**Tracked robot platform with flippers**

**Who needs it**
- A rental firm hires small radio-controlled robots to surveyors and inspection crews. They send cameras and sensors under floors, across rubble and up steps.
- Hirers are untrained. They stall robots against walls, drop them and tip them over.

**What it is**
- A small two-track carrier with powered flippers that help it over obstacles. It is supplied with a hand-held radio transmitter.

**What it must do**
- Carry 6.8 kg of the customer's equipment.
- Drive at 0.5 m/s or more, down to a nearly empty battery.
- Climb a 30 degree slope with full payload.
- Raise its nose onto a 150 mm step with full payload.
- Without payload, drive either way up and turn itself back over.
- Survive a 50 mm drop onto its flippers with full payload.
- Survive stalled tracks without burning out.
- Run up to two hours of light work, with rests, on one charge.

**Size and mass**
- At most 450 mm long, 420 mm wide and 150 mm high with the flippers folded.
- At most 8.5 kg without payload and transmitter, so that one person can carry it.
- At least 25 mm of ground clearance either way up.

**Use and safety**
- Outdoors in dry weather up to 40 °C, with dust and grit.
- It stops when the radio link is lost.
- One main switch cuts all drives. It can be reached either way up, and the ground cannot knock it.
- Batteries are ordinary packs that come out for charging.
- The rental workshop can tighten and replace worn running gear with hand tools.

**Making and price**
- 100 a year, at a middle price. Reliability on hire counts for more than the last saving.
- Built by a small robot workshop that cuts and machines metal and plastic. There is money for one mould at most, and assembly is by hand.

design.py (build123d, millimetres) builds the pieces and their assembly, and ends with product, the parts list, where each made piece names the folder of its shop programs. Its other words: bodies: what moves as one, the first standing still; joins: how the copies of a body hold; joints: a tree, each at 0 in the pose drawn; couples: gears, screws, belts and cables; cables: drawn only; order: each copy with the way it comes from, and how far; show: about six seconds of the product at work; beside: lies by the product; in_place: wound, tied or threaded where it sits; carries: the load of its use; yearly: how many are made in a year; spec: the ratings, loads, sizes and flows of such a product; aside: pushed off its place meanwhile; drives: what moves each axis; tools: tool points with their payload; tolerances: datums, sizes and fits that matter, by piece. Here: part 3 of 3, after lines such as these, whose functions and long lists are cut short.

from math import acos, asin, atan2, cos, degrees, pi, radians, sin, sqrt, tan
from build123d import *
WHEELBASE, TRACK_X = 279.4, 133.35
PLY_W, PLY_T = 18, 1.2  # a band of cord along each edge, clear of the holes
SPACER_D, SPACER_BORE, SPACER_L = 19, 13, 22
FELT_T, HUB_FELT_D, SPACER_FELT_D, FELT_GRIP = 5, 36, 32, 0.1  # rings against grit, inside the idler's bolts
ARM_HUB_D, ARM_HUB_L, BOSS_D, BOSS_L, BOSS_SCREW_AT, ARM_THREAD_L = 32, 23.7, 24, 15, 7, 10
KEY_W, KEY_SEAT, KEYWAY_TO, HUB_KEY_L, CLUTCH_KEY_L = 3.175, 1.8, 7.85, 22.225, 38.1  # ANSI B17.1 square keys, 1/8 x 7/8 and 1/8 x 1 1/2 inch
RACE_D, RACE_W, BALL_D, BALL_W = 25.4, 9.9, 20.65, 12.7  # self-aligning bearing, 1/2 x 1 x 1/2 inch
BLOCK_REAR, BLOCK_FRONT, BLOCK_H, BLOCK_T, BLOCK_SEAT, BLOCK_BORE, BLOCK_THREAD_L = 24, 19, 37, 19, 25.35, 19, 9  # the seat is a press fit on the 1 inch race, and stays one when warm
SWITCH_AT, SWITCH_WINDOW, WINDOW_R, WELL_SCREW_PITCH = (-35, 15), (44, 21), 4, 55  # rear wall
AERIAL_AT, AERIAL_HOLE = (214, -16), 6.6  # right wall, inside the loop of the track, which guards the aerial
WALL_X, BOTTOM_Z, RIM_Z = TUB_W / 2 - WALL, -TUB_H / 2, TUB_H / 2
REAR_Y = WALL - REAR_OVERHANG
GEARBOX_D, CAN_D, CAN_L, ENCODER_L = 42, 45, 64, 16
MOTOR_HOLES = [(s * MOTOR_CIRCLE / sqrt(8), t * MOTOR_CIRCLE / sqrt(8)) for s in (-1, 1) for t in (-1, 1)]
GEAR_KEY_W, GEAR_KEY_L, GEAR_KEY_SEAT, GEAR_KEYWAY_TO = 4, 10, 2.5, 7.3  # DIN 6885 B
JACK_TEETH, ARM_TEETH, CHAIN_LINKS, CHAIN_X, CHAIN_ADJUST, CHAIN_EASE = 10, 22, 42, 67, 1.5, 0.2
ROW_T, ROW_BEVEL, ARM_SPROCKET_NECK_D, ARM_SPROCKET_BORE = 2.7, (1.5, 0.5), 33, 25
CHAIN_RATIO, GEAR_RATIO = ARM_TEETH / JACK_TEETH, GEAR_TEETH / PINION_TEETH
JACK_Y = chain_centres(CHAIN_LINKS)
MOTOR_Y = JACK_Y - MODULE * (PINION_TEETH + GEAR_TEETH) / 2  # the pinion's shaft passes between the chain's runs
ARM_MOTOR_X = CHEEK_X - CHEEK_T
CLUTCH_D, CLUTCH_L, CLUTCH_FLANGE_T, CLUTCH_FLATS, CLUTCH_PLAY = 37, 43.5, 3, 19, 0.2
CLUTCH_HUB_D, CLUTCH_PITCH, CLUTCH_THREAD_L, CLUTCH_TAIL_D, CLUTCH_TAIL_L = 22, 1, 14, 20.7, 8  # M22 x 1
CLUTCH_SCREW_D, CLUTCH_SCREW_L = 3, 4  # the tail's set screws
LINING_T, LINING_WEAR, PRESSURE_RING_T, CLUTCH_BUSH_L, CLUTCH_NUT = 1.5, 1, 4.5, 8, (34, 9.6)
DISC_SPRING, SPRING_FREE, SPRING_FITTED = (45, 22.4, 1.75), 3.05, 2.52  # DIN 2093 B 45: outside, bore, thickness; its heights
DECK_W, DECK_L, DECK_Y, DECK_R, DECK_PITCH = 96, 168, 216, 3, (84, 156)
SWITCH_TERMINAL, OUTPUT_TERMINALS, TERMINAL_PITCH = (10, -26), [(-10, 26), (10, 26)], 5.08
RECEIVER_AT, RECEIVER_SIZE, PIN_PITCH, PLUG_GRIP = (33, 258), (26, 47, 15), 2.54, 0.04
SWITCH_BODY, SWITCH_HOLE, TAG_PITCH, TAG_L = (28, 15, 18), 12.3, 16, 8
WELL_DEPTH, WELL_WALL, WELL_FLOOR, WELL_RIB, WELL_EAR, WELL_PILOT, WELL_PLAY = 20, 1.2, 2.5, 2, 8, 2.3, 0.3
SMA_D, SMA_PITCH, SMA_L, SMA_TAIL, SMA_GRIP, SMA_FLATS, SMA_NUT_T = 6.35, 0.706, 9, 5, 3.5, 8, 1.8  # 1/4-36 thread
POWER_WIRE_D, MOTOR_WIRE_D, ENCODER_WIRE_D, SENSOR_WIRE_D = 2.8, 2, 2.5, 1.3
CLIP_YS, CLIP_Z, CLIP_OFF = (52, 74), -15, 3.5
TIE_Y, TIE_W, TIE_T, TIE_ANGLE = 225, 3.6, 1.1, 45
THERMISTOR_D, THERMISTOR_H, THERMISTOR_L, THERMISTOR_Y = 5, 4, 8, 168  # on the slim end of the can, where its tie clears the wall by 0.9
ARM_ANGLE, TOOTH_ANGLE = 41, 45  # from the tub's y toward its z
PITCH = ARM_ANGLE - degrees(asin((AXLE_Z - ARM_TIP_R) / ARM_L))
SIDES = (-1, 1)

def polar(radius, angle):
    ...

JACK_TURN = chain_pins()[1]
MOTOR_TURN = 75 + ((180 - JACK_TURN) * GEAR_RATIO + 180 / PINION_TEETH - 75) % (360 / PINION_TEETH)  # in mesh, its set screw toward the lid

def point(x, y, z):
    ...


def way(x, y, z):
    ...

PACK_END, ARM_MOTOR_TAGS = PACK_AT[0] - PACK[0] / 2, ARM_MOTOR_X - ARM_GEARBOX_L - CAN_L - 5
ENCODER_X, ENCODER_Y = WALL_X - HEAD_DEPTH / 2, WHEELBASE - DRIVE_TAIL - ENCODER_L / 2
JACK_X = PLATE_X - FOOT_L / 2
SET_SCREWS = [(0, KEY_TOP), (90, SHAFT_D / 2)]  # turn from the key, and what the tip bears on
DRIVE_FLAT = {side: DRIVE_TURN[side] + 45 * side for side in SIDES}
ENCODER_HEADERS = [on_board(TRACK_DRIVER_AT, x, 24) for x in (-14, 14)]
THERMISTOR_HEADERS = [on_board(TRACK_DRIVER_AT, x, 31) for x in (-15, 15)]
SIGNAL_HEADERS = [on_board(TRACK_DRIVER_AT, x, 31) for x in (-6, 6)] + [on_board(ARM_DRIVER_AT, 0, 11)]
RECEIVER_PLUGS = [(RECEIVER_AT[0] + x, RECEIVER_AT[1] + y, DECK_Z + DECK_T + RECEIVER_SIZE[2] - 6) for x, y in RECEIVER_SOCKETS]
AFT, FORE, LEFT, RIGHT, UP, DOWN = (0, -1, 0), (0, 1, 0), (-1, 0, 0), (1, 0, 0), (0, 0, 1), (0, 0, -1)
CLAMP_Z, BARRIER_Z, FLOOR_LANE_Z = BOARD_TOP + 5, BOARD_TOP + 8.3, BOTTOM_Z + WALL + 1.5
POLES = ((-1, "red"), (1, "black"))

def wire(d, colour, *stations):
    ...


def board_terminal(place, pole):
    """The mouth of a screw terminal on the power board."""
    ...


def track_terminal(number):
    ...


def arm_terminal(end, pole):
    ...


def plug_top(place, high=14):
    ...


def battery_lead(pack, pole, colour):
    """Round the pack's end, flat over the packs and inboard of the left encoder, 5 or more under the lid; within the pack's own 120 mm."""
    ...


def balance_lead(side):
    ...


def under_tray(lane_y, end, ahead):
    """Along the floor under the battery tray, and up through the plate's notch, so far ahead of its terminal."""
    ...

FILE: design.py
def switch_lead(pole):
    lane, level = CLIP_OFF - WALL_X, CLIP_Z - pole * POWER_WIRE_D / 2
    x, y = SWITCH_AT[0] + pole * TAG_PITCH / 2, REAR_Y + WELL_DEPTH + SWITCH_BODY[2] + TAG_L
    return wire(POWER_WIRE_D, "red", ((x, y, SWITCH_AT[1]), FORE), ((x - 11, y + 10.5, SWITCH_AT[1]), LEFT),
                ((-60 + 9 * pole, 20, 2), (-0.1, 0, -1)), ((-76, 26.5, level), (-1, 0.6, -0.5)), ((lane, CLIP_YS[0] - 5, level), FORE), ((lane, CLIP_YS[1] + 6, level), FORE),
                *under_tray(110 - 2 * pole, board_terminal(SWITCH_TERMINAL, pole), 8.5))

def arm_motor_lead(pole, colour):
    """Its loop lets the motor slide with the axle."""
    return wire(MOTOR_WIRE_D, colour, ((ARM_MOTOR_TAGS, MOTOR_Y + 15, -3 * pole), LEFT), ((ARM_MOTOR_TAGS - 7, MOTOR_Y + 23, -3 * pole - 2), (0, 1, -0.5)),
                ((ARM_MOTOR_TAGS - 4, 90 - 1.5 * pole, -17 - 2 * pole), (0.4, 0.8, -0.9)), *under_tray(99.5 - 1.5 * pole, arm_terminal(-1, pole), 15))


def drive_motor_leads(side):
    """Straight to the driver's bridge, so that nothing can take its braking away."""
    return [wire(MOTOR_WIRE_D, colour, ((side * (ENCODER_X - GEARBOX_D / 2 + 0.4), ENCODER_Y, 2.5 - 1.2 * pole), (-side, 0, 0)),
                 *[((side * (46 - 0.5 * pole), y, 3 - 1.5 * pole), FORE) for y in (ENCODER_Y + 7.5 + pole / 2, 198)], (track_terminal(3.5 + side * (2 - pole / 2)), FORE))
            for pole, colour in POLES]


def beside_motor(side, y, radius, angle):
    inward, up = polar(radius, angle)
    return side * (ENCODER_X - inward), y, up


def encoder_lead(side):
    end = plug_top(ENCODER_HEADERS[side > 0])
    return wire(ENCODER_WIRE_D, "blue", (beside_motor(side, ENCODER_Y + 3, GEARBOX_D / 2, 25), (-side * cos(radians(25)), 0, sin(radians(25)))),
                ((side * 46.5, ENCODER_Y + 12, 12), FORE), ((side * 48, 190, 11), FORE),
                *[(beside_motor(side, TIE_Y + t * TIE_W, (GEARBOX_D + ENCODER_WIRE_D) / 2, TIE_ANGLE), FORE) for t in SIDES],
                ((end[0] + side * 8, end[1] - 11, 13), (-side, 1, 0)), (end, DOWN))


def thermistor_lead(side):
    """Along the can, and under the gearbox's tie beside the encoder's lead."""
    end, clear = plug_top(THERMISTOR_HEADERS[side > 0]), CAN_D / 2 + SENSOR_WIRE_D
    return wire(SENSOR_WIRE_D, "yellow", (beside_motor(side, THERMISTOR_Y + THERMISTOR_L / 2, clear, TIE_ANGLE), FORE), (beside_motor(side, TIE_Y - 18, clear, TIE_ANGLE + 6), FORE),
                *[(beside_motor(side, TIE_Y + t * TIE_W, (GEARBOX_D + SENSOR_WIRE_D) / 2 + 0.1, TIE_ANGLE + 6), FORE) for t in SIDES],
                ((side * 45, 256, 19), (-side, 2, 0)), ((end[0] + side * 8, end[1] - 3, 11), (-side, 0.5, -0.3)), (end, DOWN))


def aerial_lead():
    """Under the right drive motor."""
    y, z = AERIAL_AT
    return wire(1.2, "grey", ((RECEIVER_AT[0] + 6, RECEIVER_AT[1] - RECEIVER_SIZE[1] / 2, -14), AFT), ((DECK_W / 2 + 2, y + 3, -17), (1, -0.6, -0.5)),
                ((ENCODER_X - 8, y, FLOOR_LANE_Z), RIGHT), ((ENCODER_X + 6, y, FLOOR_LANE_Z + 1), (1, 0, 0.4)), ((WALL_X - SMA_TAIL, y, z), RIGHT))


def signal_lead(start, end):
    start, end = Vector(plug_top(start, 12)), Vector(plug_top(end))
    return wire(1.5, "white", (start, UP), ((start + end) / 2 + Vector(0, 0, 19), end - start), (end, DOWN))


# Rail 22.2 V: two 11.1 V packs in series, 20 A fuse and main switch, on thin-wall 2.5 mm2 wire, to both drivers.
# A diode across switch and fuse returns braking current to the packs when either is open, and keeps the rail under 27 V.
# Both drivers' lithium cut-offs are set to 19.8 V, or 3.3 V a cell.
# Track driver, 2 x 12 A: left and right drive motors (2.3 A rated, 1 mm2 pairs) and their encoders (four-core leads).
# Its current limit is set to 7 A a motor, which gives the peak of 5 N m at each wheel, and after 10 s to 3.5 A, which climbs 35 degrees laden.
# While a can's thermistor (twin lead) reads over 90 C, both tracks get 2.3 A; holding that slope takes 1.9 A at most.
# The bridge is never opened: at neutral, on loss of signal and at the cut-off it shorts the motors, and brakes.
# Arm driver, 10 A: arm motor (1 mm2 pair). Its current limit is set to 1.65 A, which gives the peak of 24 N m at the arms:
# 3 N m at the gearbox and 1.08 kN in the chain, which is its working load. Blows slip the clutch at that torque.
# Rail 5 V, 1 A, from the track driver: both encoders, and the receiver through its three-core signal leads.
# The arm driver's signal lead has no 5 V core. The packs come out to be charged, by their plugs and balance leads.
# The main switch cuts all three drives, and the receiver goes to neutral when it loses the transmitter.
CABLES = [
    *[battery_lead(pack, pole, colour) for pack in (0, 1) for pole, colour in POLES],
    *[balance_lead(side) for side in SIDES],
    *[switch_lead(pole) for pole in SIDES],
    *[wire(POWER_WIRE_D, colour, (board_terminal(OUTPUT_TERMINALS[0], -pole), FORE), (track_terminal(3.5 - pole / 2), FORE)) for pole, colour in POLES],
    *[wire(POWER_WIRE_D, colour, (board_terminal(OUTPUT_TERMINALS[1], -pole), FORE), ((10, 220 + 2.5 * pole, -5), RIGHT), (arm_terminal(1, pole), AFT)) for pole, colour in POLES],
    *[lead for side in SIDES for lead in drive_motor_leads(side)],
    *[arm_motor_lead(pole, colour) for pole, colour in POLES],
    *[lead(side) for lead in (encoder_lead, thermistor_lead) for side in SIDES],
    *[signal_lead(start, end) for start, end in zip(RECEIVER_PLUGS[::-1], SIGNAL_HEADERS)],
    aerial_lead(),
]


# ---------------------------------------------------------------- product

def copies(name, *numbers):
    return [f"{name}-{n}" for n in numbers]


def span(name, last, first=1):
    return copies(name, *range(first, last + 1))


def put(names, origin=UP, travel=70):
    return {"put": names, "from": way(*origin), "travel": travel}


def put_along(names, *moves):
    return {"put": names, "path": [way(*move) for move in moves]}


def outward(turn):
    return 0, *polar(1, turn)


def made(folder, material, finish):
    return {"folder": folder, "material": material, "finish": finish}


def bought(name, finish, material, grams=None, **more):
    return {"bought": name, "finish": finish, "material": material, **({"grams": grams} if grams else {}), **more}


def tapped(d, start, end):
    return {"male": False, "d": d, "pitch": {3: 0.5, 4: 0.7, 5: 0.8}[d], "from": list(start), "to": list(end)}


def sma_thread(male, start, end):
    return [{"male": male, "d": SMA_D, "pitch": SMA_PITCH, "from": [0, 0, start], "to": [0, 0, end]}]


def drive_motor_steps(n, side):
    """Thermistor and encoder lead are tied on at the bench."""
    return [{"group": f"drive motor {n}", "steps": [
                {"put": [f"Drive motor-{n}", f"Drive encoder-{n}", f"Drive motor shaft-{n}"]}, put([f"Motor thermistor-{n}"], (-side, 0, 1), 15),
                {"put": [f"Thermistor tie-{n}", f"Cable tie-{n}"], "in_place": "tied"}]},
            put_along([f"@drive motor {n}"], (-32 * side, 0, 0), (0, 0, 70)), put(span("Drive motor screw, thread lock", 4 * n, 4 * n - 3), (side, 0, 0), 20)]


def drive_wheel_steps(n, side):
    out, back = (side, 0, 0), (-side, 0, 0)
    return [{"group": f"drive wheel {n}", "steps": [
                {"put": [f"Drive hub-{n}"]}, put([f"Wheel disc-{n}"], out, 20),
                put(span("Drive wheel bolt", 4 * n, 4 * n - 3), out, 30), put(span("Drive wheel nut", 4 * n, 4 * n - 3), back, 30)]},
            put([f"@drive wheel {n}"], out, 40), put([f"Hub screw, thread lock-{n}"], outward(DRIVE_FLAT[side]), 60)]


def idler_steps(n, side):
    """The bush lines up both hubs, and their pilots the disc, before the bolts go in."""
    out, back = (side, 0, 0), (-side, 0, 0)
    return [{"group": f"idler spacer {n}", "steps": [{"put": [f"Idler spacer-{n}"]}, put([f"Spacer felt-{n}"], out, 20)]},
            put([f"@idler spacer {n}"], out, 90),
            {"group": f"idler {n}", "steps": [
                {"put": [f"Idler hub-{2 * n}"]}, put([f"Idler bush-{n}"], out, 30), put([f"Wheel disc-{n + 2}"], back, 20), put([f"Idler hub-{2 * n - 1}"], back, 20),
                put(span("Idler bolt", 4 * n, 4 * n - 3), out, 40), put(span("Idler nut", 4 * n, 4 * n - 3), back, 20)]},
            put([f"@idler {n}"], out, 80), put([f"Hub key-{n}"], outward(ARM_ANGLE), 20),
            {"group": f"arm hub {n}", "steps": [{"put": [f"Arm hub-{n}"]}, put([f"Arm hub felt-{n}"], back, 20)]},
            put([f"@arm hub {n}"], out, 45),
            *[put([f"Hub set screw, thread lock-{2 * n - 1 + k}"], outward(ARM_ANGLE + side * turn), 30) for k, (turn, _) in enumerate(SET_SCREWS)]]


def bearing_block_steps(n, side):
    out, back = (side, 0, 0), (-side, 0, 0)
    return [{"group": f"bearing block {n}", "steps": [{"put": [f"Bearing block-{n}"]}, put([f"Shaft felt-{n}"], back, 25),
                put([f"Shaft bearing race-{n}", f"Shaft bearing ball-{n}"], back, 15)]},
            put_along([f"@bearing block {n}"], (-side, 0, 0), (0, 8, 0), (0, 0, 70)),
            put(span("Tension washer", 4 * n, 4 * n - 3), out, 20), put(span("Tension screw, nylon patch", 4 * n, 4 * n - 3), out, 20)]


def gear_bearing(n):
    return [f"Gear bearing inner ring-{n}", f"Gear bearing outer ring-{n}"]


def drive_wheel_body(n):
    return [f"Drive motor shaft-{n}", f"Drive hub-{n}", f"Hub screw, thread lock-{n}", f"Wheel disc-{n}",
            *span("Drive wheel bolt", 4 * n, 4 * n - 3), *span("Drive wheel nut", 4 * n, 4 * n - 3)]


def idler_body(n):
    return [f"Wheel disc-{n + 2}", *span("Idler hub", 2 * n, 2 * n - 1), f"Idler bush-{n}",
            *span("Idler bolt", 4 * n, 4 * n - 3), *span("Idler nut", 4 * n, 4 * n - 3)]


def hinge(name, moves, x, y, on="chassis"):
    return {"name": name, "type": "hinge", "on": on, "moves": moves, "at": point(x, y, 0), "axis": way(*RIGHT)}


CLUTCH_ASIDE = CLUTCH_KEY_L + LINING_T + CLUTCH_FLANGE_T + 0.3  # off its key
LOWERED = round(PITCH - 4)
SHEET, BAR, SHAFTING = "aluminium 5052-H32", "aluminium 6061-T6", "alloy steel 42CrMo4"
DRIVE_MOTOR = "42 mm right-angle planetary gear motor 24 V 35 W, 49:1, 122 rpm, 1.7 N m, with Hall encoder and suppression capacitors"
ARM_MOTOR = "42 mm planetary gear motor 24 V 35 W, 126:1, 47 rpm, 2.45 N m, with suppression capacitors"
TRACK_DRIVER = "motor driver 2 x 12 A, 6 to 30 V, with timed current limit, braking, lithium cut-off, encoder and thermistor inputs and 5 V output"
ARM_DRIVER = "regenerative motor driver 10 A, 6 to 30 V, with adjustable current limit and lithium cut-off"
BATTERY = "lithium-polymer battery pack 11.1 V 2.2 Ah 25 C, with 120 mm leads and balance lead"
SHAFT_BEARING = "self-aligning sintered bronze bearing 1/2 x 1 x 1/2 inch, tilts 5 degrees"
TRANSMITTER = "six-channel 2.4 GHz radio transmitter"
MOTOR_THREADS = [tapped(4, (*hole, 0), (*hole, -8)) for hole in MOTOR_HOLES]
TRACK_DRIVER_PARTS = ["Track driver board-1", "Track driver heat sink-1", "Track driver terminals-1", *span("Track driver capacitor", 4),
                      *span("Track driver encoder header", 2), *span("Track driver thermistor header", 2), *span("Track driver signal header", 2)]
CLUTCH_PARTS = ["Clutch hub-1", "Arm sprocket-1", "Sprocket bush-1", *span("Clutch lining", 2), "Pressure ring-1", *span("Disc spring", 2), "Clutch nut-1"]
ARM_DRIVER_PARTS = ["Arm driver board-1", "Arm driver heat sink-1", *span("Arm driver terminals", 2), "Arm driver signal header-1"]
TRANSMITTER_PARTS = ["Transmitter case-1", "Transmitter crest-1", "Transmitter display-1", "Transmitter eye-1", "Transmitter power slide-1", "Transmitter bind button-1",
                     *span("Transmitter knob", 2), *span("Transmitter long toggle", 2), *span("Transmitter short toggle", 2), *span("Transmitter stick", 2),
                     *span("Transmitter trim", 4), *span("Transmitter key", 4)]
ON_CHASSIS = {
    "Tub": 1, "Lid tab": 4, "Lid nut": 4, "Lid rest": 2, "Lid": 1, "Lid screw, nylon patch": 4, "Floor standoff": 8,
    "Payload boss": 4, "Payload set screw, nylon patch": 4,
    "Drive motor": 2, "Drive encoder": 2, "Drive motor screw, thread lock": 8,
    "Bearing block": 2, "Shaft felt": 2, "Shaft bearing race": 2, "Shaft bearing ball": 2, "Tension washer": 12, "Tension screw, nylon patch": 12,
    "Track jack washer": 2, "Track jack screw, nylon patch": 2, "Chain jack screw, nylon patch": 1,
    "Drive plate": 1, "Motor bracket": 1, "Dowel": 2, "Bracket screw, thread lock": 3,
    "Gear bearing outer ring": 3, "Socket bearing outer ring": 1, "Arm motor": 1, "Arm motor screw, thread lock": 4,
    "Track": 2, "Track plies": 4, "Arm chain": 1,
    "Idler spacer": 2, "Spacer felt": 2,  # free to turn on the arm shaft
    "Electronics plate": 1, "Plate screw, thread lock": 4, "Board standoff": 12, "Board screw, thread lock": 12,
    "Power board": 1, "Battery socket": 2, "Receiver": 1, "Encoder plug": 2, "Thermistor plug": 2, "Driver plug": 3, "Receiver plug": 3,
    "Battery tray": 1, "Tray screw, thread lock": 4, "Battery pad": 1, "Battery end pad": 2,
    "Battery": 2, "Battery plug": 2, "Balance plug": 2, "Battery strap": 2,
    "Switch well": 1, "Well screw": 2, "Main switch": 1, "Switch nut": 1, "Aerial socket": 1, "Aerial nut": 1, "Aerial": 1,
    "Cable clip": 2, "Cable tie": 2, "Motor thermistor": 2, "Thermistor tie": 2,
}

product = {
    "name": "Tracked robot platform with flipper arms",
    "yearly": 100,
    "pieces": {
        "Tub": made("tub", SHEET, "aluminium"),
        "Lid tab": made("lid_tab", SHEET, "aluminium"),
        "Lid rest": made("lid_rest", SHEET, "aluminium"),
        "Payload boss": made("payload_boss", BAR, "aluminium"),
        "Lid": made("lid", SHEET, "aluminium"),
        "Track": made("track", "rubber NR", "black rubber"),
        "Wheel disc": made("wheel_disc", "HDPE", "black plastic"),
        "Drive hub": made("drive_hub", "free-cutting steel 11SMnPb30", "blackened steel"),
        "Idler hub": made("idler_hub", "HDPE", "black plastic"),
        "Idler spacer": made("idler_spacer", "acetal (POM)", "black plastic"),
        "Flipper arm": made("flipper_arm", "HDPE", "black plastic"),
        "Arm hub": made("arm_hub", "steel C45", "blackened steel"),
        "Arm shaft": made("arm_shaft", SHAFTING, "blackened steel"),
        "Bearing block": made("bearing_block", BAR, "aluminium"),
        "Drive plate": made("drive_plate", BAR, "aluminium"),
        "Motor bracket": made("motor_bracket", BAR, "aluminium"),
        "Pinion shaft": made("pinion_shaft", SHAFTING, "steel"),
        "Gear wheel": made("gear_wheel", SHAFTING, "steel"),
        "Jackshaft": made("jackshaft", SHAFTING, "steel"),
        "Arm sprocket": made("arm_sprocket", "steel C45", "blackened steel"),
        "Clutch hub": made("clutch_hub", "steel C45", "blackened steel"),
        "Pressure ring": made("pressure_ring", "steel C45", "blackened steel"),
        "Switch well": made("switch_well", "PA12", "black plastic"),
        "Electronics plate": made("electronics_plate", SHEET, "aluminium"),
        "Battery tray": made("battery_tray", SHEET, "aluminium"),
        "Battery pad": made("battery_pad", "foam", "dark grey foam"),
        "Battery end pad": made("battery_end_pad", "foam", "dark grey foam"),
        "Power board": made("power_board", "FR4", "green"),
        "Drive motor": bought(DRIVE_MOTOR, "steel", "steel", 740, threads=MOTOR_THREADS),
        "Drive encoder": bought(DRIVE_MOTOR, "black plastic", "ABS", 20),
        "Drive motor shaft": bought(DRIVE_MOTOR, "steel", "steel", 15),
        "Arm motor": bought(ARM_MOTOR, "steel", "steel", 600, threads=MOTOR_THREADS),
        "Arm motor shaft": bought(ARM_MOTOR, "steel", "steel", 15),
        "Track plies": bought(f"endless band of rubberised polyester cord, 915 x {PLY_W} x {PLY_T}, 270 N at 1 % stretch", "black rubber", "fabric", 20),
        "Arm chain": bought(f"ANSI 25-2 duplex roller chain, {CHAIN_LINKS} links with connecting link", "steel", "steel"),
        "Idler bush": bought("flanged sintered bronze bush 1/2 x 5/8 x 7/8 inch", "bronze", "sintered bronze"),
        "Shaft bearing race": bought(SHAFT_BEARING, "steel", "steel"),
        "Shaft bearing ball": bought(SHAFT_BEARING, "bronze", "sintered bronze"),
        "Shaft felt": bought(f"felt ring {BLOCK_BORE} x 12 x {FELT_T}", "black fabric", "fabric", 0.3),
        "Arm hub felt": bought(f"felt ring {HUB_FELT_D} x {BOSS_D} x {FELT_T}", "black fabric", "fabric", 0.8),
        "Spacer felt": bought(f"felt ring {SPACER_FELT_D} x {SPACER_D - 1} x {FELT_T}", "black fabric", "fabric", 0.8),  # stretched over the spacer
        "Gear bearing inner ring": {"bought": "BEARING 608"},
        "Gear bearing outer ring": {"bought": "BEARING 608"},
        "Socket bearing inner ring": {"bought": "BEARING 6802"},
        "Socket bearing outer ring": {"bought": "BEARING 6802"},
        "Hub key": bought("parallel key ANSI B17.1, 1/8 x 1/8 x 7/8 inch", "steel", "steel"),
        "Clutch key": bought("parallel key ANSI B17.1, 1/8 x 1/8 x 1 1/2 inch", "steel", "steel"),
        "Gear key": bought(f"parallel key DIN 6885 B 4 x 4 x {GEAR_KEY_L}", "steel", "steel"),
        "Sprocket bush": bought(f"dry-running bronze bush {CLUTCH_HUB_D} x {ARM_SPROCKET_BORE} x {CLUTCH_BUSH_L}", "bronze", "phosphor bronze"),
        "Clutch lining": bought(f"moulded friction washer {CLUTCH_D} x {CLUTCH_HUB_D} x {LINING_T}, friction 0.35 dry", "#6b5640 plastic", "bakelite"),
        "Disc spring": bought(f"disc spring DIN 2093 B 45, free height {SPRING_FREE}, 2.3 kN at {SPRING_FITTED}", "blackened steel", "spring steel"),
        "Clutch nut": bought(f"self-locking shaft nut M{CLUTCH_HUB_D} x {CLUTCH_PITCH} with nylon insert", "zinc steel", "steel",
                             threads=[{"male": False, "d": CLUTCH_HUB_D, "pitch": CLUTCH_PITCH, "from": [0, 0, 0], "to": [0, 0, CLUTCH_NUT[1]]}]),
        "Motor thermistor": bought("surface thermistor NTC 10 k, to 150 C, on a twin lead", "aluminium", "aluminium", 1),
        "Thermistor tie": bought("cable tie 3.6 x 200", "black plastic", "PA6", flexible=True),
        "Battery": bought(BATTERY, "#d8401e plastic", "plastic", 180),
        "Balance plug": bought(BATTERY, "white plastic", "PA6", 0.5),
        "Battery strap": bought("hook-and-loop strap 16 x 250", "black fabric", "fabric", 3, flexible=True),
        "Battery socket": bought("XT60 board socket 30 A", "yellow plastic", "PA6", 3),
        "Battery plug": bought("XT60 plug 30 A", "yellow plastic", "PA6", 4),
        "Track driver board": bought(TRACK_DRIVER, "orange plastic", "FR4", 18),
        "Track driver heat sink": bought(TRACK_DRIVER, "aluminium", "aluminium", 22),
        "Track driver terminals": bought(TRACK_DRIVER, "black plastic", "PA6", 14),
        "Track driver capacitor": bought(TRACK_DRIVER, "aluminium", "aluminium", 1),
        "Track driver encoder header": bought(TRACK_DRIVER, "black plastic", "PA6", 0.5),
        "Track driver thermistor header": bought(TRACK_DRIVER, "black plastic", "PA6", 0.3),
        "Track driver signal header": bought(TRACK_DRIVER, "black plastic", "PA6", 0.5),
        "Arm driver board": bought(ARM_DRIVER, "blue plastic", "FR4", 9),
        "Arm driver heat sink": bought(ARM_DRIVER, "aluminium", "aluminium", 10),
        "Arm driver terminals": bought(ARM_DRIVER, "black plastic", "PA6", 4),
        "Arm driver signal header": bought(ARM_DRIVER, "black plastic", "PA6", 0.5),
        "Receiver": bought("six-channel 2.4 GHz receiver 5 V", "dark grey plastic", "ABS", 15),
        "Encoder plug": bought("keyed four-pin plug, 2.54 pitch", "white plastic", "PA6", 0.5),
        "Thermistor plug": bought("keyed two-pin plug, 2.54 pitch", "white plastic", "PA6", 0.3),
        "Driver plug": bought("keyed three-pin servo plug, 2.54 pitch", "black plastic", "PA6", 0.4),
        "Receiver plug": bought("keyed three-pin servo plug, 2.54 pitch", "black plastic", "PA6", 0.4),
        "Main switch": bought("locking toggle switch 24 V 20 A, moves only with its lever pulled out", "chrome", "brass", 22,
                              threads=[{"male": True, "d": 12, "pitch": 0.75, "from": [0, 0, 0], "to": [0, 0, 10]}]),
        "Switch nut": bought("panel nut M12 x 0.75", "chrome", "brass", threads=[{"male": False, "d": 12, "pitch": 0.75, "from": [0, 0, 0], "to": [0, 0, 2.5]}]),
        "Aerial socket": bought("SMA bulkhead socket on coaxial lead", "brass", "brass", threads=sma_thread(True, 0, SMA_L)),
        "Aerial nut": bought("panel nut 1/4-36", "brass", "brass", threads=sma_thread(False, 0, SMA_NUT_T)),
        "Aerial": bought("2.4 GHz right-angle stub aerial, SMA", "black plastic", "plastic", 3, threads=sma_thread(False, -SMA_GRIP, 0)),
        "Cable clip": bought("self-adhesive cable clip 12 x 16", "white plastic", "PA6"),
        "Cable tie": bought("cable tie 3.6 x 200", "black plastic", "PA6", flexible=True),
        "Transmitter case": bought(TRANSMITTER, "black plastic", "ABS", 350),
        "Transmitter crest": bought(TRANSMITTER, "chrome", "ABS", 3),
        "Transmitter display": bought(TRANSMITTER, "#5d7073 plastic", "glass", 10),
        "Transmitter eye": bought(TRANSMITTER, "chrome", "zinc", 4),
        "Transmitter power slide": bought(TRANSMITTER, "chrome", "ABS", 1),
        "Transmitter knob": bought(TRANSMITTER, "chrome", "ABS", 2),
        "Transmitter bind button": bought(TRANSMITTER, "black plastic", "ABS", 0.2),
        "Transmitter long toggle": bought(TRANSMITTER, "chrome", "brass", 2),
        "Transmitter short toggle": bought(TRANSMITTER, "chrome", "brass", 2),
        "Transmitter stick": bought(TRANSMITTER, "#b0183c paint", "aluminium", 3),
        "Transmitter trim": bought(TRANSMITTER, "chrome", "ABS", 0.5),
        "Transmitter key": bought(TRANSMITTER, "light grey plastic", "ABS", 0.5),
        "Lid screw, nylon patch": {"bought": "ISO10642 M3x8", "finish": "stainless steel"},
        "Lid nut": {"bought": "CLINCH M3", "finish": "stainless steel"},
        "Floor standoff": {"bought": "STANDOFF M3x8"},
        "Board standoff": {"bought": "STANDOFF M3x8"},
        "Plate screw, thread lock": {"bought": "ISO7045 M3x6"},
        "Tray screw, thread lock": {"bought": "ISO10642 M3x8", "finish": "stainless steel"},
        "Board screw, thread lock": {"bought": "ISO7045 M3x6"},
        "Drive motor screw, thread lock": {"bought": "ISO7045 M4x8"},
        "Hub screw, thread lock": {"bought": "ISO4762 M5x8", "finish": "blackened steel"},
        "Drive wheel bolt": {"bought": "ISO4017 M6x20", "finish": "zinc steel"},
        "Idler bolt": {"bought": "ISO4017 M6x30", "finish": "zinc steel"},
        "Drive wheel nut": {"bought": "ISO7040 M6", "finish": "zinc steel"},
        "Idler nut": {"bought": "ISO7040 M6", "finish": "zinc steel"},
        "Pinion set screw, thread lock": {"bought": "ISO4026 M4x5"},
        "Clutch set screw, thread lock": {"bought": f"ISO4026 M{CLUTCH_SCREW_D}x{CLUTCH_SCREW_L}"},
        "Hub set screw, thread lock": {"bought": "ISO4026 M4x5"},
        "Payload set screw, nylon patch": {"bought": "ISO4026 M4x5", "finish": "stainless steel"},
        "Arm screw, thread lock": {"bought": "ISO4762 M5x12", "finish": "stainless steel"},
        "Tension washer": {"bought": "ISO7089 M4"},
        "Tension screw, nylon patch": {"bought": "ISO4017 M4x10", "finish": "blackened steel"},
        "Track jack washer": {"bought": "ISO7089 M4"},
        "Track jack screw, nylon patch": {"bought": "ISO4762 M4x20", "finish": "stainless steel"},
        "Chain jack screw, nylon patch": {"bought": "ISO4017 M4x16"},
        "Arm motor screw, thread lock": {"bought": "ISO4762 M4x18"},
        "Bracket screw, thread lock": {"bought": "ISO10642 M4x16"},
        "Well screw": {"bought": "TAPPING 2.9x9.5", "finish": "stainless steel"},
        "Dowel": {"bought": "ISO2338 4x12"},
    },
    "bodies": {
        "flippers": ["Arm shaft-1", "Clutch key-1", *span("Clutch set screw, thread lock", 2), *CLUTCH_PARTS,
                     *span("Hub key", 2), *span("Arm hub", 2), *span("Arm hub felt", 2), *span("Hub set screw, thread lock", 4), *span("Flipper arm", 2), *span("Arm screw, thread lock", 4)],
        "chassis": [copy for name, count in ON_CHASSIS.items() for copy in span(name, count)] + TRACK_DRIVER_PARTS + ARM_DRIVER_PARTS,
        "left drive wheel": drive_wheel_body(1),
        "right drive wheel": drive_wheel_body(2),
        "left idler": idler_body(1),
        "right idler": idler_body(2),
        "jackshaft": ["Jackshaft-1", "Gear wheel-1", "Gear key-1", *span("Gear bearing inner ring", 2)],
        "arm motor shaft": ["Arm motor shaft-1", "Pinion shaft-1", "Pinion set screw, thread lock-1", "Socket bearing inner ring-1", "Gear bearing inner ring-3"],
    },
    "joins": [
        *[[tab, "Tub-1", "weld"] for tab in span("Lid tab", 4) + span("Lid rest", 2) + span("Payload boss", 4)],  # TIG fillets
        # The standoffs are self-clinching: the sheet flows into their groove
        *[[standoff, "Tub-1", "press"] for standoff in span("Floor standoff", 8)],
        *[[standoff, "Electronics plate-1", "press"] for standoff in span("Board standoff", 12)],
        *[[f"Lid nut-{n}", f"Lid tab-{n}", "press"] for n in (1, 2, 3, 4)],
        *[[f"Track-{(n + 1) // 2}", f"Track plies-{n}", "overmould"] for n in (1, 2, 3, 4)],
        *[[f"Idler bush-{(n + 1) // 2}", f"Idler hub-{n}", "press"] for n in (1, 2, 3, 4)],
        *[[f"Shaft bearing race-{n}", f"Bearing block-{n}", "press"] for n in (1, 2)],
        *[[part, "Jackshaft-1", "press"] for part in ("Gear wheel-1", *span("Gear bearing inner ring", 2))],
        *[[ring, "Pinion shaft-1", "press"] for ring in ("Socket bearing inner ring-1", "Gear bearing inner ring-3")],
        ["Sprocket bush-1", "Arm sprocket-1", "press"],
        *[[dowel, "Drive plate-1", "press"] for dowel in span("Dowel", 2)],
        *[[f"Battery socket-{n}", "Power board-1", "solder"] for n in (1, 2)],
        *[[f"Battery plug-{n}", f"Battery socket-{n}", "press"] for n in (1, 2)],
        *[[f"Encoder plug-{n}", f"Track driver encoder header-{n}", "press"] for n in (1, 2)],
        *[[f"Thermistor plug-{n}", f"Track driver thermistor header-{n}", "press"] for n in (1, 2)],
        *[[f"Driver plug-{n}", f"Track driver signal header-{n}", "press"] for n in (1, 2)],
        ["Driver plug-3", "Arm driver signal header-1", "press"],
        *[[plug, "Receiver-1", "press"] for plug in span("Receiver plug", 3)],
        # Receiver, pads, straps and clips are stuck on by adhesive tape
        ["Receiver-1", "Electronics plate-1", "glue"], *[[clip, "Tub-1", "glue"] for clip in span("Cable clip", 2)],
        *[[pad, "Battery tray-1", "glue"] for pad in ("Battery pad-1", *span("Battery end pad", 2))],
        *[[strap, "Battery tray-1", "glue"] for strap in span("Battery strap", 2)],
        *[[f"{tie}-{n}", f"Drive motor-{n}", "tie"] for tie in ("Cable tie", "Thermistor tie") for n in (1, 2)],
        *[[f"Thermistor tie-{n}", f"Motor thermistor-{n}", "tie"] for n in (1, 2)],
        *[[f"{felt}-{n}", f"{part}-{n}", how] for felt, part, how in (
            ("Shaft felt", "Bearing block", "glue"), ("Arm hub felt", "Arm hub", "glue"), ("Spacer felt", "Idler spacer", "press")) for n in (1, 2)],
    ],
    # All turn without end. The slots that tension tracks and chain are set by jack screws and screwed tight; they are no joints
    "joints": [
        hinge("flippers", "chassis", 0, 0, on="flippers"),
        hinge("left track", "left drive wheel", -TRACK_X, WHEELBASE),
        hinge("right track", "right drive wheel", TRACK_X, WHEELBASE),
        hinge("left idler", "left idler", -TRACK_X, 0),
        hinge("right idler", "right idler", TRACK_X, 0),
        hinge("jackshaft", "jackshaft", JACK_X, JACK_Y),
        hinge("arm motor", "arm motor shaft", ARM_MOTOR_X, MOTOR_Y),
    ],
    "couples": [
        {"follows": "left idler", "drive": "left track", "between": ["Wheel disc-3", "Wheel disc-1"], "belt": "Track-1"},
        {"follows": "right idler", "drive": "right track", "between": ["Wheel disc-4", "Wheel disc-2"], "belt": "Track-2"},
        # An open chain; the sign is negative because the joint turns the chassis round the sprocket
        {"follows": "jackshaft", "drive": "flippers", "between": ["Jackshaft-1", "Arm sprocket-1"], "belt": "Arm chain-1", "ratio": -CHAIN_RATIO},
        {"follows": "arm motor", "drive": "jackshaft", "between": ["Pinion shaft-1", "Gear wheel-1"], "ratio": -GEAR_RATIO},
    ],
    "drives": [
        {"joint": "left track", "by": ["Drive motor-1", "Drive motor shaft-1"], "rated": 1.7, "peak": 5, "speed": 732},
        {"joint": "right track", "by": ["Drive motor-2", "Drive motor shaft-2"], "rated": 1.7, "peak": 5, "speed": 732},
        {"joint": "flippers", "by": ["Arm motor-1", "Arm motor shaft-1"], "rated": 19.4, "peak": 24, "speed": 33},
    ],
    "tools": [{"on": "Tub-1", "at": point(0, WHEELBASE / 2, BOTTOM_Z), "payload_kg": 6.8}],
    "carries": [{"on": ["Tub-1"], "newtons": 67}],
    "cables": CABLES,
    "beside": TRANSMITTER_PARTS,
    # The chain is closed by its connecting link, and tracks are walked onto the teeth with the axle slid forward, then
    # drawn tight by their jack screws; both stand as "wound". The wires are laid along with the pieces that they join
    "order": [
        {"put": ["Tub-1"]}, put(span("Payload boss", 4), DOWN, 20), put(span("Payload set screw, nylon patch", 4), DOWN, 15),
        put(span("Floor standoff", 8), DOWN, 20),
        *[step for n in (1, 2, 3, 4) for step in (
            {"group": f"lid tab {n}", "steps": [{"put": [f"Lid tab-{n}"]}, put([f"Lid nut-{n}"], DOWN, 10)]}, put([f"@lid tab {n}"], UP, 20))],
        put(span("Lid rest", 2), UP, 20), put_along(["Aerial socket-1"], (-20, 0, 0), (0, 0, 70)), put(["Aerial nut-1"], RIGHT, 15),
        *drive_motor_steps(1, -1), *drive_motor_steps(2, 1),
        *bearing_block_steps(1, -1), *bearing_block_steps(2, 1),
        {"group": "jackshaft", "steps": [
            {"put": ["Jackshaft-1"]}, put(["Gear key-1"], outward(JACK_TURN), 15), put(["Gear wheel-1"], RIGHT, 25),
            put(gear_bearing(1), LEFT, 15), put(gear_bearing(2), RIGHT, 15)]},
        {"group": "pinion", "steps": [
            {"put": ["Pinion shaft-1"]}, put(["Socket bearing inner ring-1", "Socket bearing outer ring-1"], LEFT, 15), put(gear_bearing(3), RIGHT, 15)]},
        {"group": "gear stage", "steps": [{"put": ["@pinion"]}, put(["@jackshaft"], FORE, 20)]},
        {"group": "motor bracket", "steps": [
            {"put": ["Motor bracket-1"]}, put(["Arm motor-1", "Arm motor shaft-1"], LEFT, 35), put(span("Arm motor screw, thread lock", 4), RIGHT, 60),
            put(["@gear stage"], RIGHT, 60), put(["Pinion set screw, thread lock-1"], outward(MOTOR_TURN), 25), put(["Chain jack screw, nylon patch-1"], AFT, 25)]},
        {"group": "arm drive", "steps": [
            {"put": ["Drive plate-1"]}, put(span("Dowel", 2), LEFT, 20), put(["@motor bracket"], LEFT, 25), put(span("Bracket screw, thread lock", 3), RIGHT, 25)]},
        put(["@arm drive"]), put(span("Tension washer", 12, 9), RIGHT, 20), put(span("Tension screw, nylon patch", 12, 9), RIGHT, 20),
        {"group": "arm sprocket", "steps": [{"put": ["Arm sprocket-1"]}, put(["Sprocket bush-1"], RIGHT, 15)]},
        {"group": "clutch", "steps": [{"put": ["Clutch hub-1"]}, *[put([part], LEFT, 45) for part in (
            "Clutch lining-1", "@arm sprocket", "Clutch lining-2", "Pressure ring-1", *span("Disc spring", 2), "Clutch nut-1")]]},
        put_along(["@clutch"], (-CLUTCH_ASIDE, 0, 0), (0, 0, 70)), put(["Arm shaft-1"], LEFT, 300),
        {**put(["Clutch key-1"], outward(ARM_ANGLE), 10), "aside": {part: way(-CLUTCH_ASIDE, 0, 0) for part in CLUTCH_PARTS}},
        *[put([f"Clutch set screw, thread lock-{k}"], outward(ARM_ANGLE + turn), 15) for k, (turn, _) in enumerate(SET_SCREWS, 1)],
        {"put": ["Arm chain-1"], "in_place": "wound"},
        *idler_steps(1, -1), *idler_steps(2, 1), *drive_wheel_steps(1, -1), *drive_wheel_steps(2, 1),
        {"put": span("Track plies", 4), "in_place": "wound"}, {"put": span("Track", 2), "in_place": "wound"},
        put(span("Track jack washer", 2), AFT, 20), put(span("Track jack screw, nylon patch", 2), AFT, 30),
        *[step for n, side in ((1, -1), (2, 1)) for step in (
            put([f"Flipper arm-{n}"], (side, 0, 0), 25), put(span("Arm screw, thread lock", 2 * n, 2 * n - 1), (side, 0, 0), 30))],
        {"group": "main switch", "steps": [{"put": ["Switch well-1"]}, put(["Main switch-1"], FORE, 30), put(["Switch nut-1"], AFT, 30)]},
        put_along(["@main switch"], (0, 3, 0), (0, 0, 40)), put(span("Well screw", 2), AFT, 20), put(["Aerial-1"], RIGHT, 15),
        put_along(span("Cable clip", 2), (6, 0, 0), (0, 0, 70)),
        {"group": "power board", "steps": [{"put": ["Power board-1"]}, put(span("Battery socket", 2), UP, 20)]},
        {"group": "electronics", "steps": [{"put": ["Electronics plate-1"]}, put(span("Board standoff", 12), DOWN, 15), put(["Receiver-1"], UP, 20)]},
        {"group": "battery tray", "steps": [{"put": ["Battery tray-1"]}, {"put": span("Battery strap", 2), "in_place": "wound"}]},
        put(["@electronics"]), put(span("Plate screw, thread lock", 4)), put(["@battery tray"]), put(span("Tray screw, thread lock", 4)),
        put(["@power board"]), put(TRACK_DRIVER_PARTS), put(ARM_DRIVER_PARTS), put(span("Board screw, thread lock", 12)),
        put(span("Encoder plug", 2) + span("Thermistor plug", 2) + span("Driver plug", 3) + span("Receiver plug", 3)),
        put(["Battery pad-1"]), put(span("Battery end pad", 2)), *[put([f"Battery-{n}", f"Balance plug-{n}"]) for n in (1, 2)],
        put(span("Battery plug", 2)), put(["Lid-1"], UP, 20), put(span("Lid screw, nylon patch", 4), UP, 20),
        {"put": TRANSMITTER_PARTS, "from": [0, 0, 1], "travel": 50},
    ],
    "tolerances": {"Bearing block": {"features": [{"at": [0, 0, RACE_W / 2], "size": "H6"}]}},  # the race's seat
    "show": [
        {"move": {"flippers": LOWERED}, "seconds": 1},
        {"move": {"left track": 540, "right track": 540}, "seconds": 1.2},
        {"move": {"left track": 900, "right track": 180}, "seconds": 1},
        {"move": {"flippers": -35, "left track": 1080, "right track": 360}, "seconds": 1.9},
        {"move": {"flippers": 0}, "seconds": 1.1},
    ],
    "spec": {"grams": 7500, "volts": 22.2, "run_hours": 2, "use": "vehicle, outdoor", "loads": [{"joint": "flippers", "newton_metres": 24}]},
}
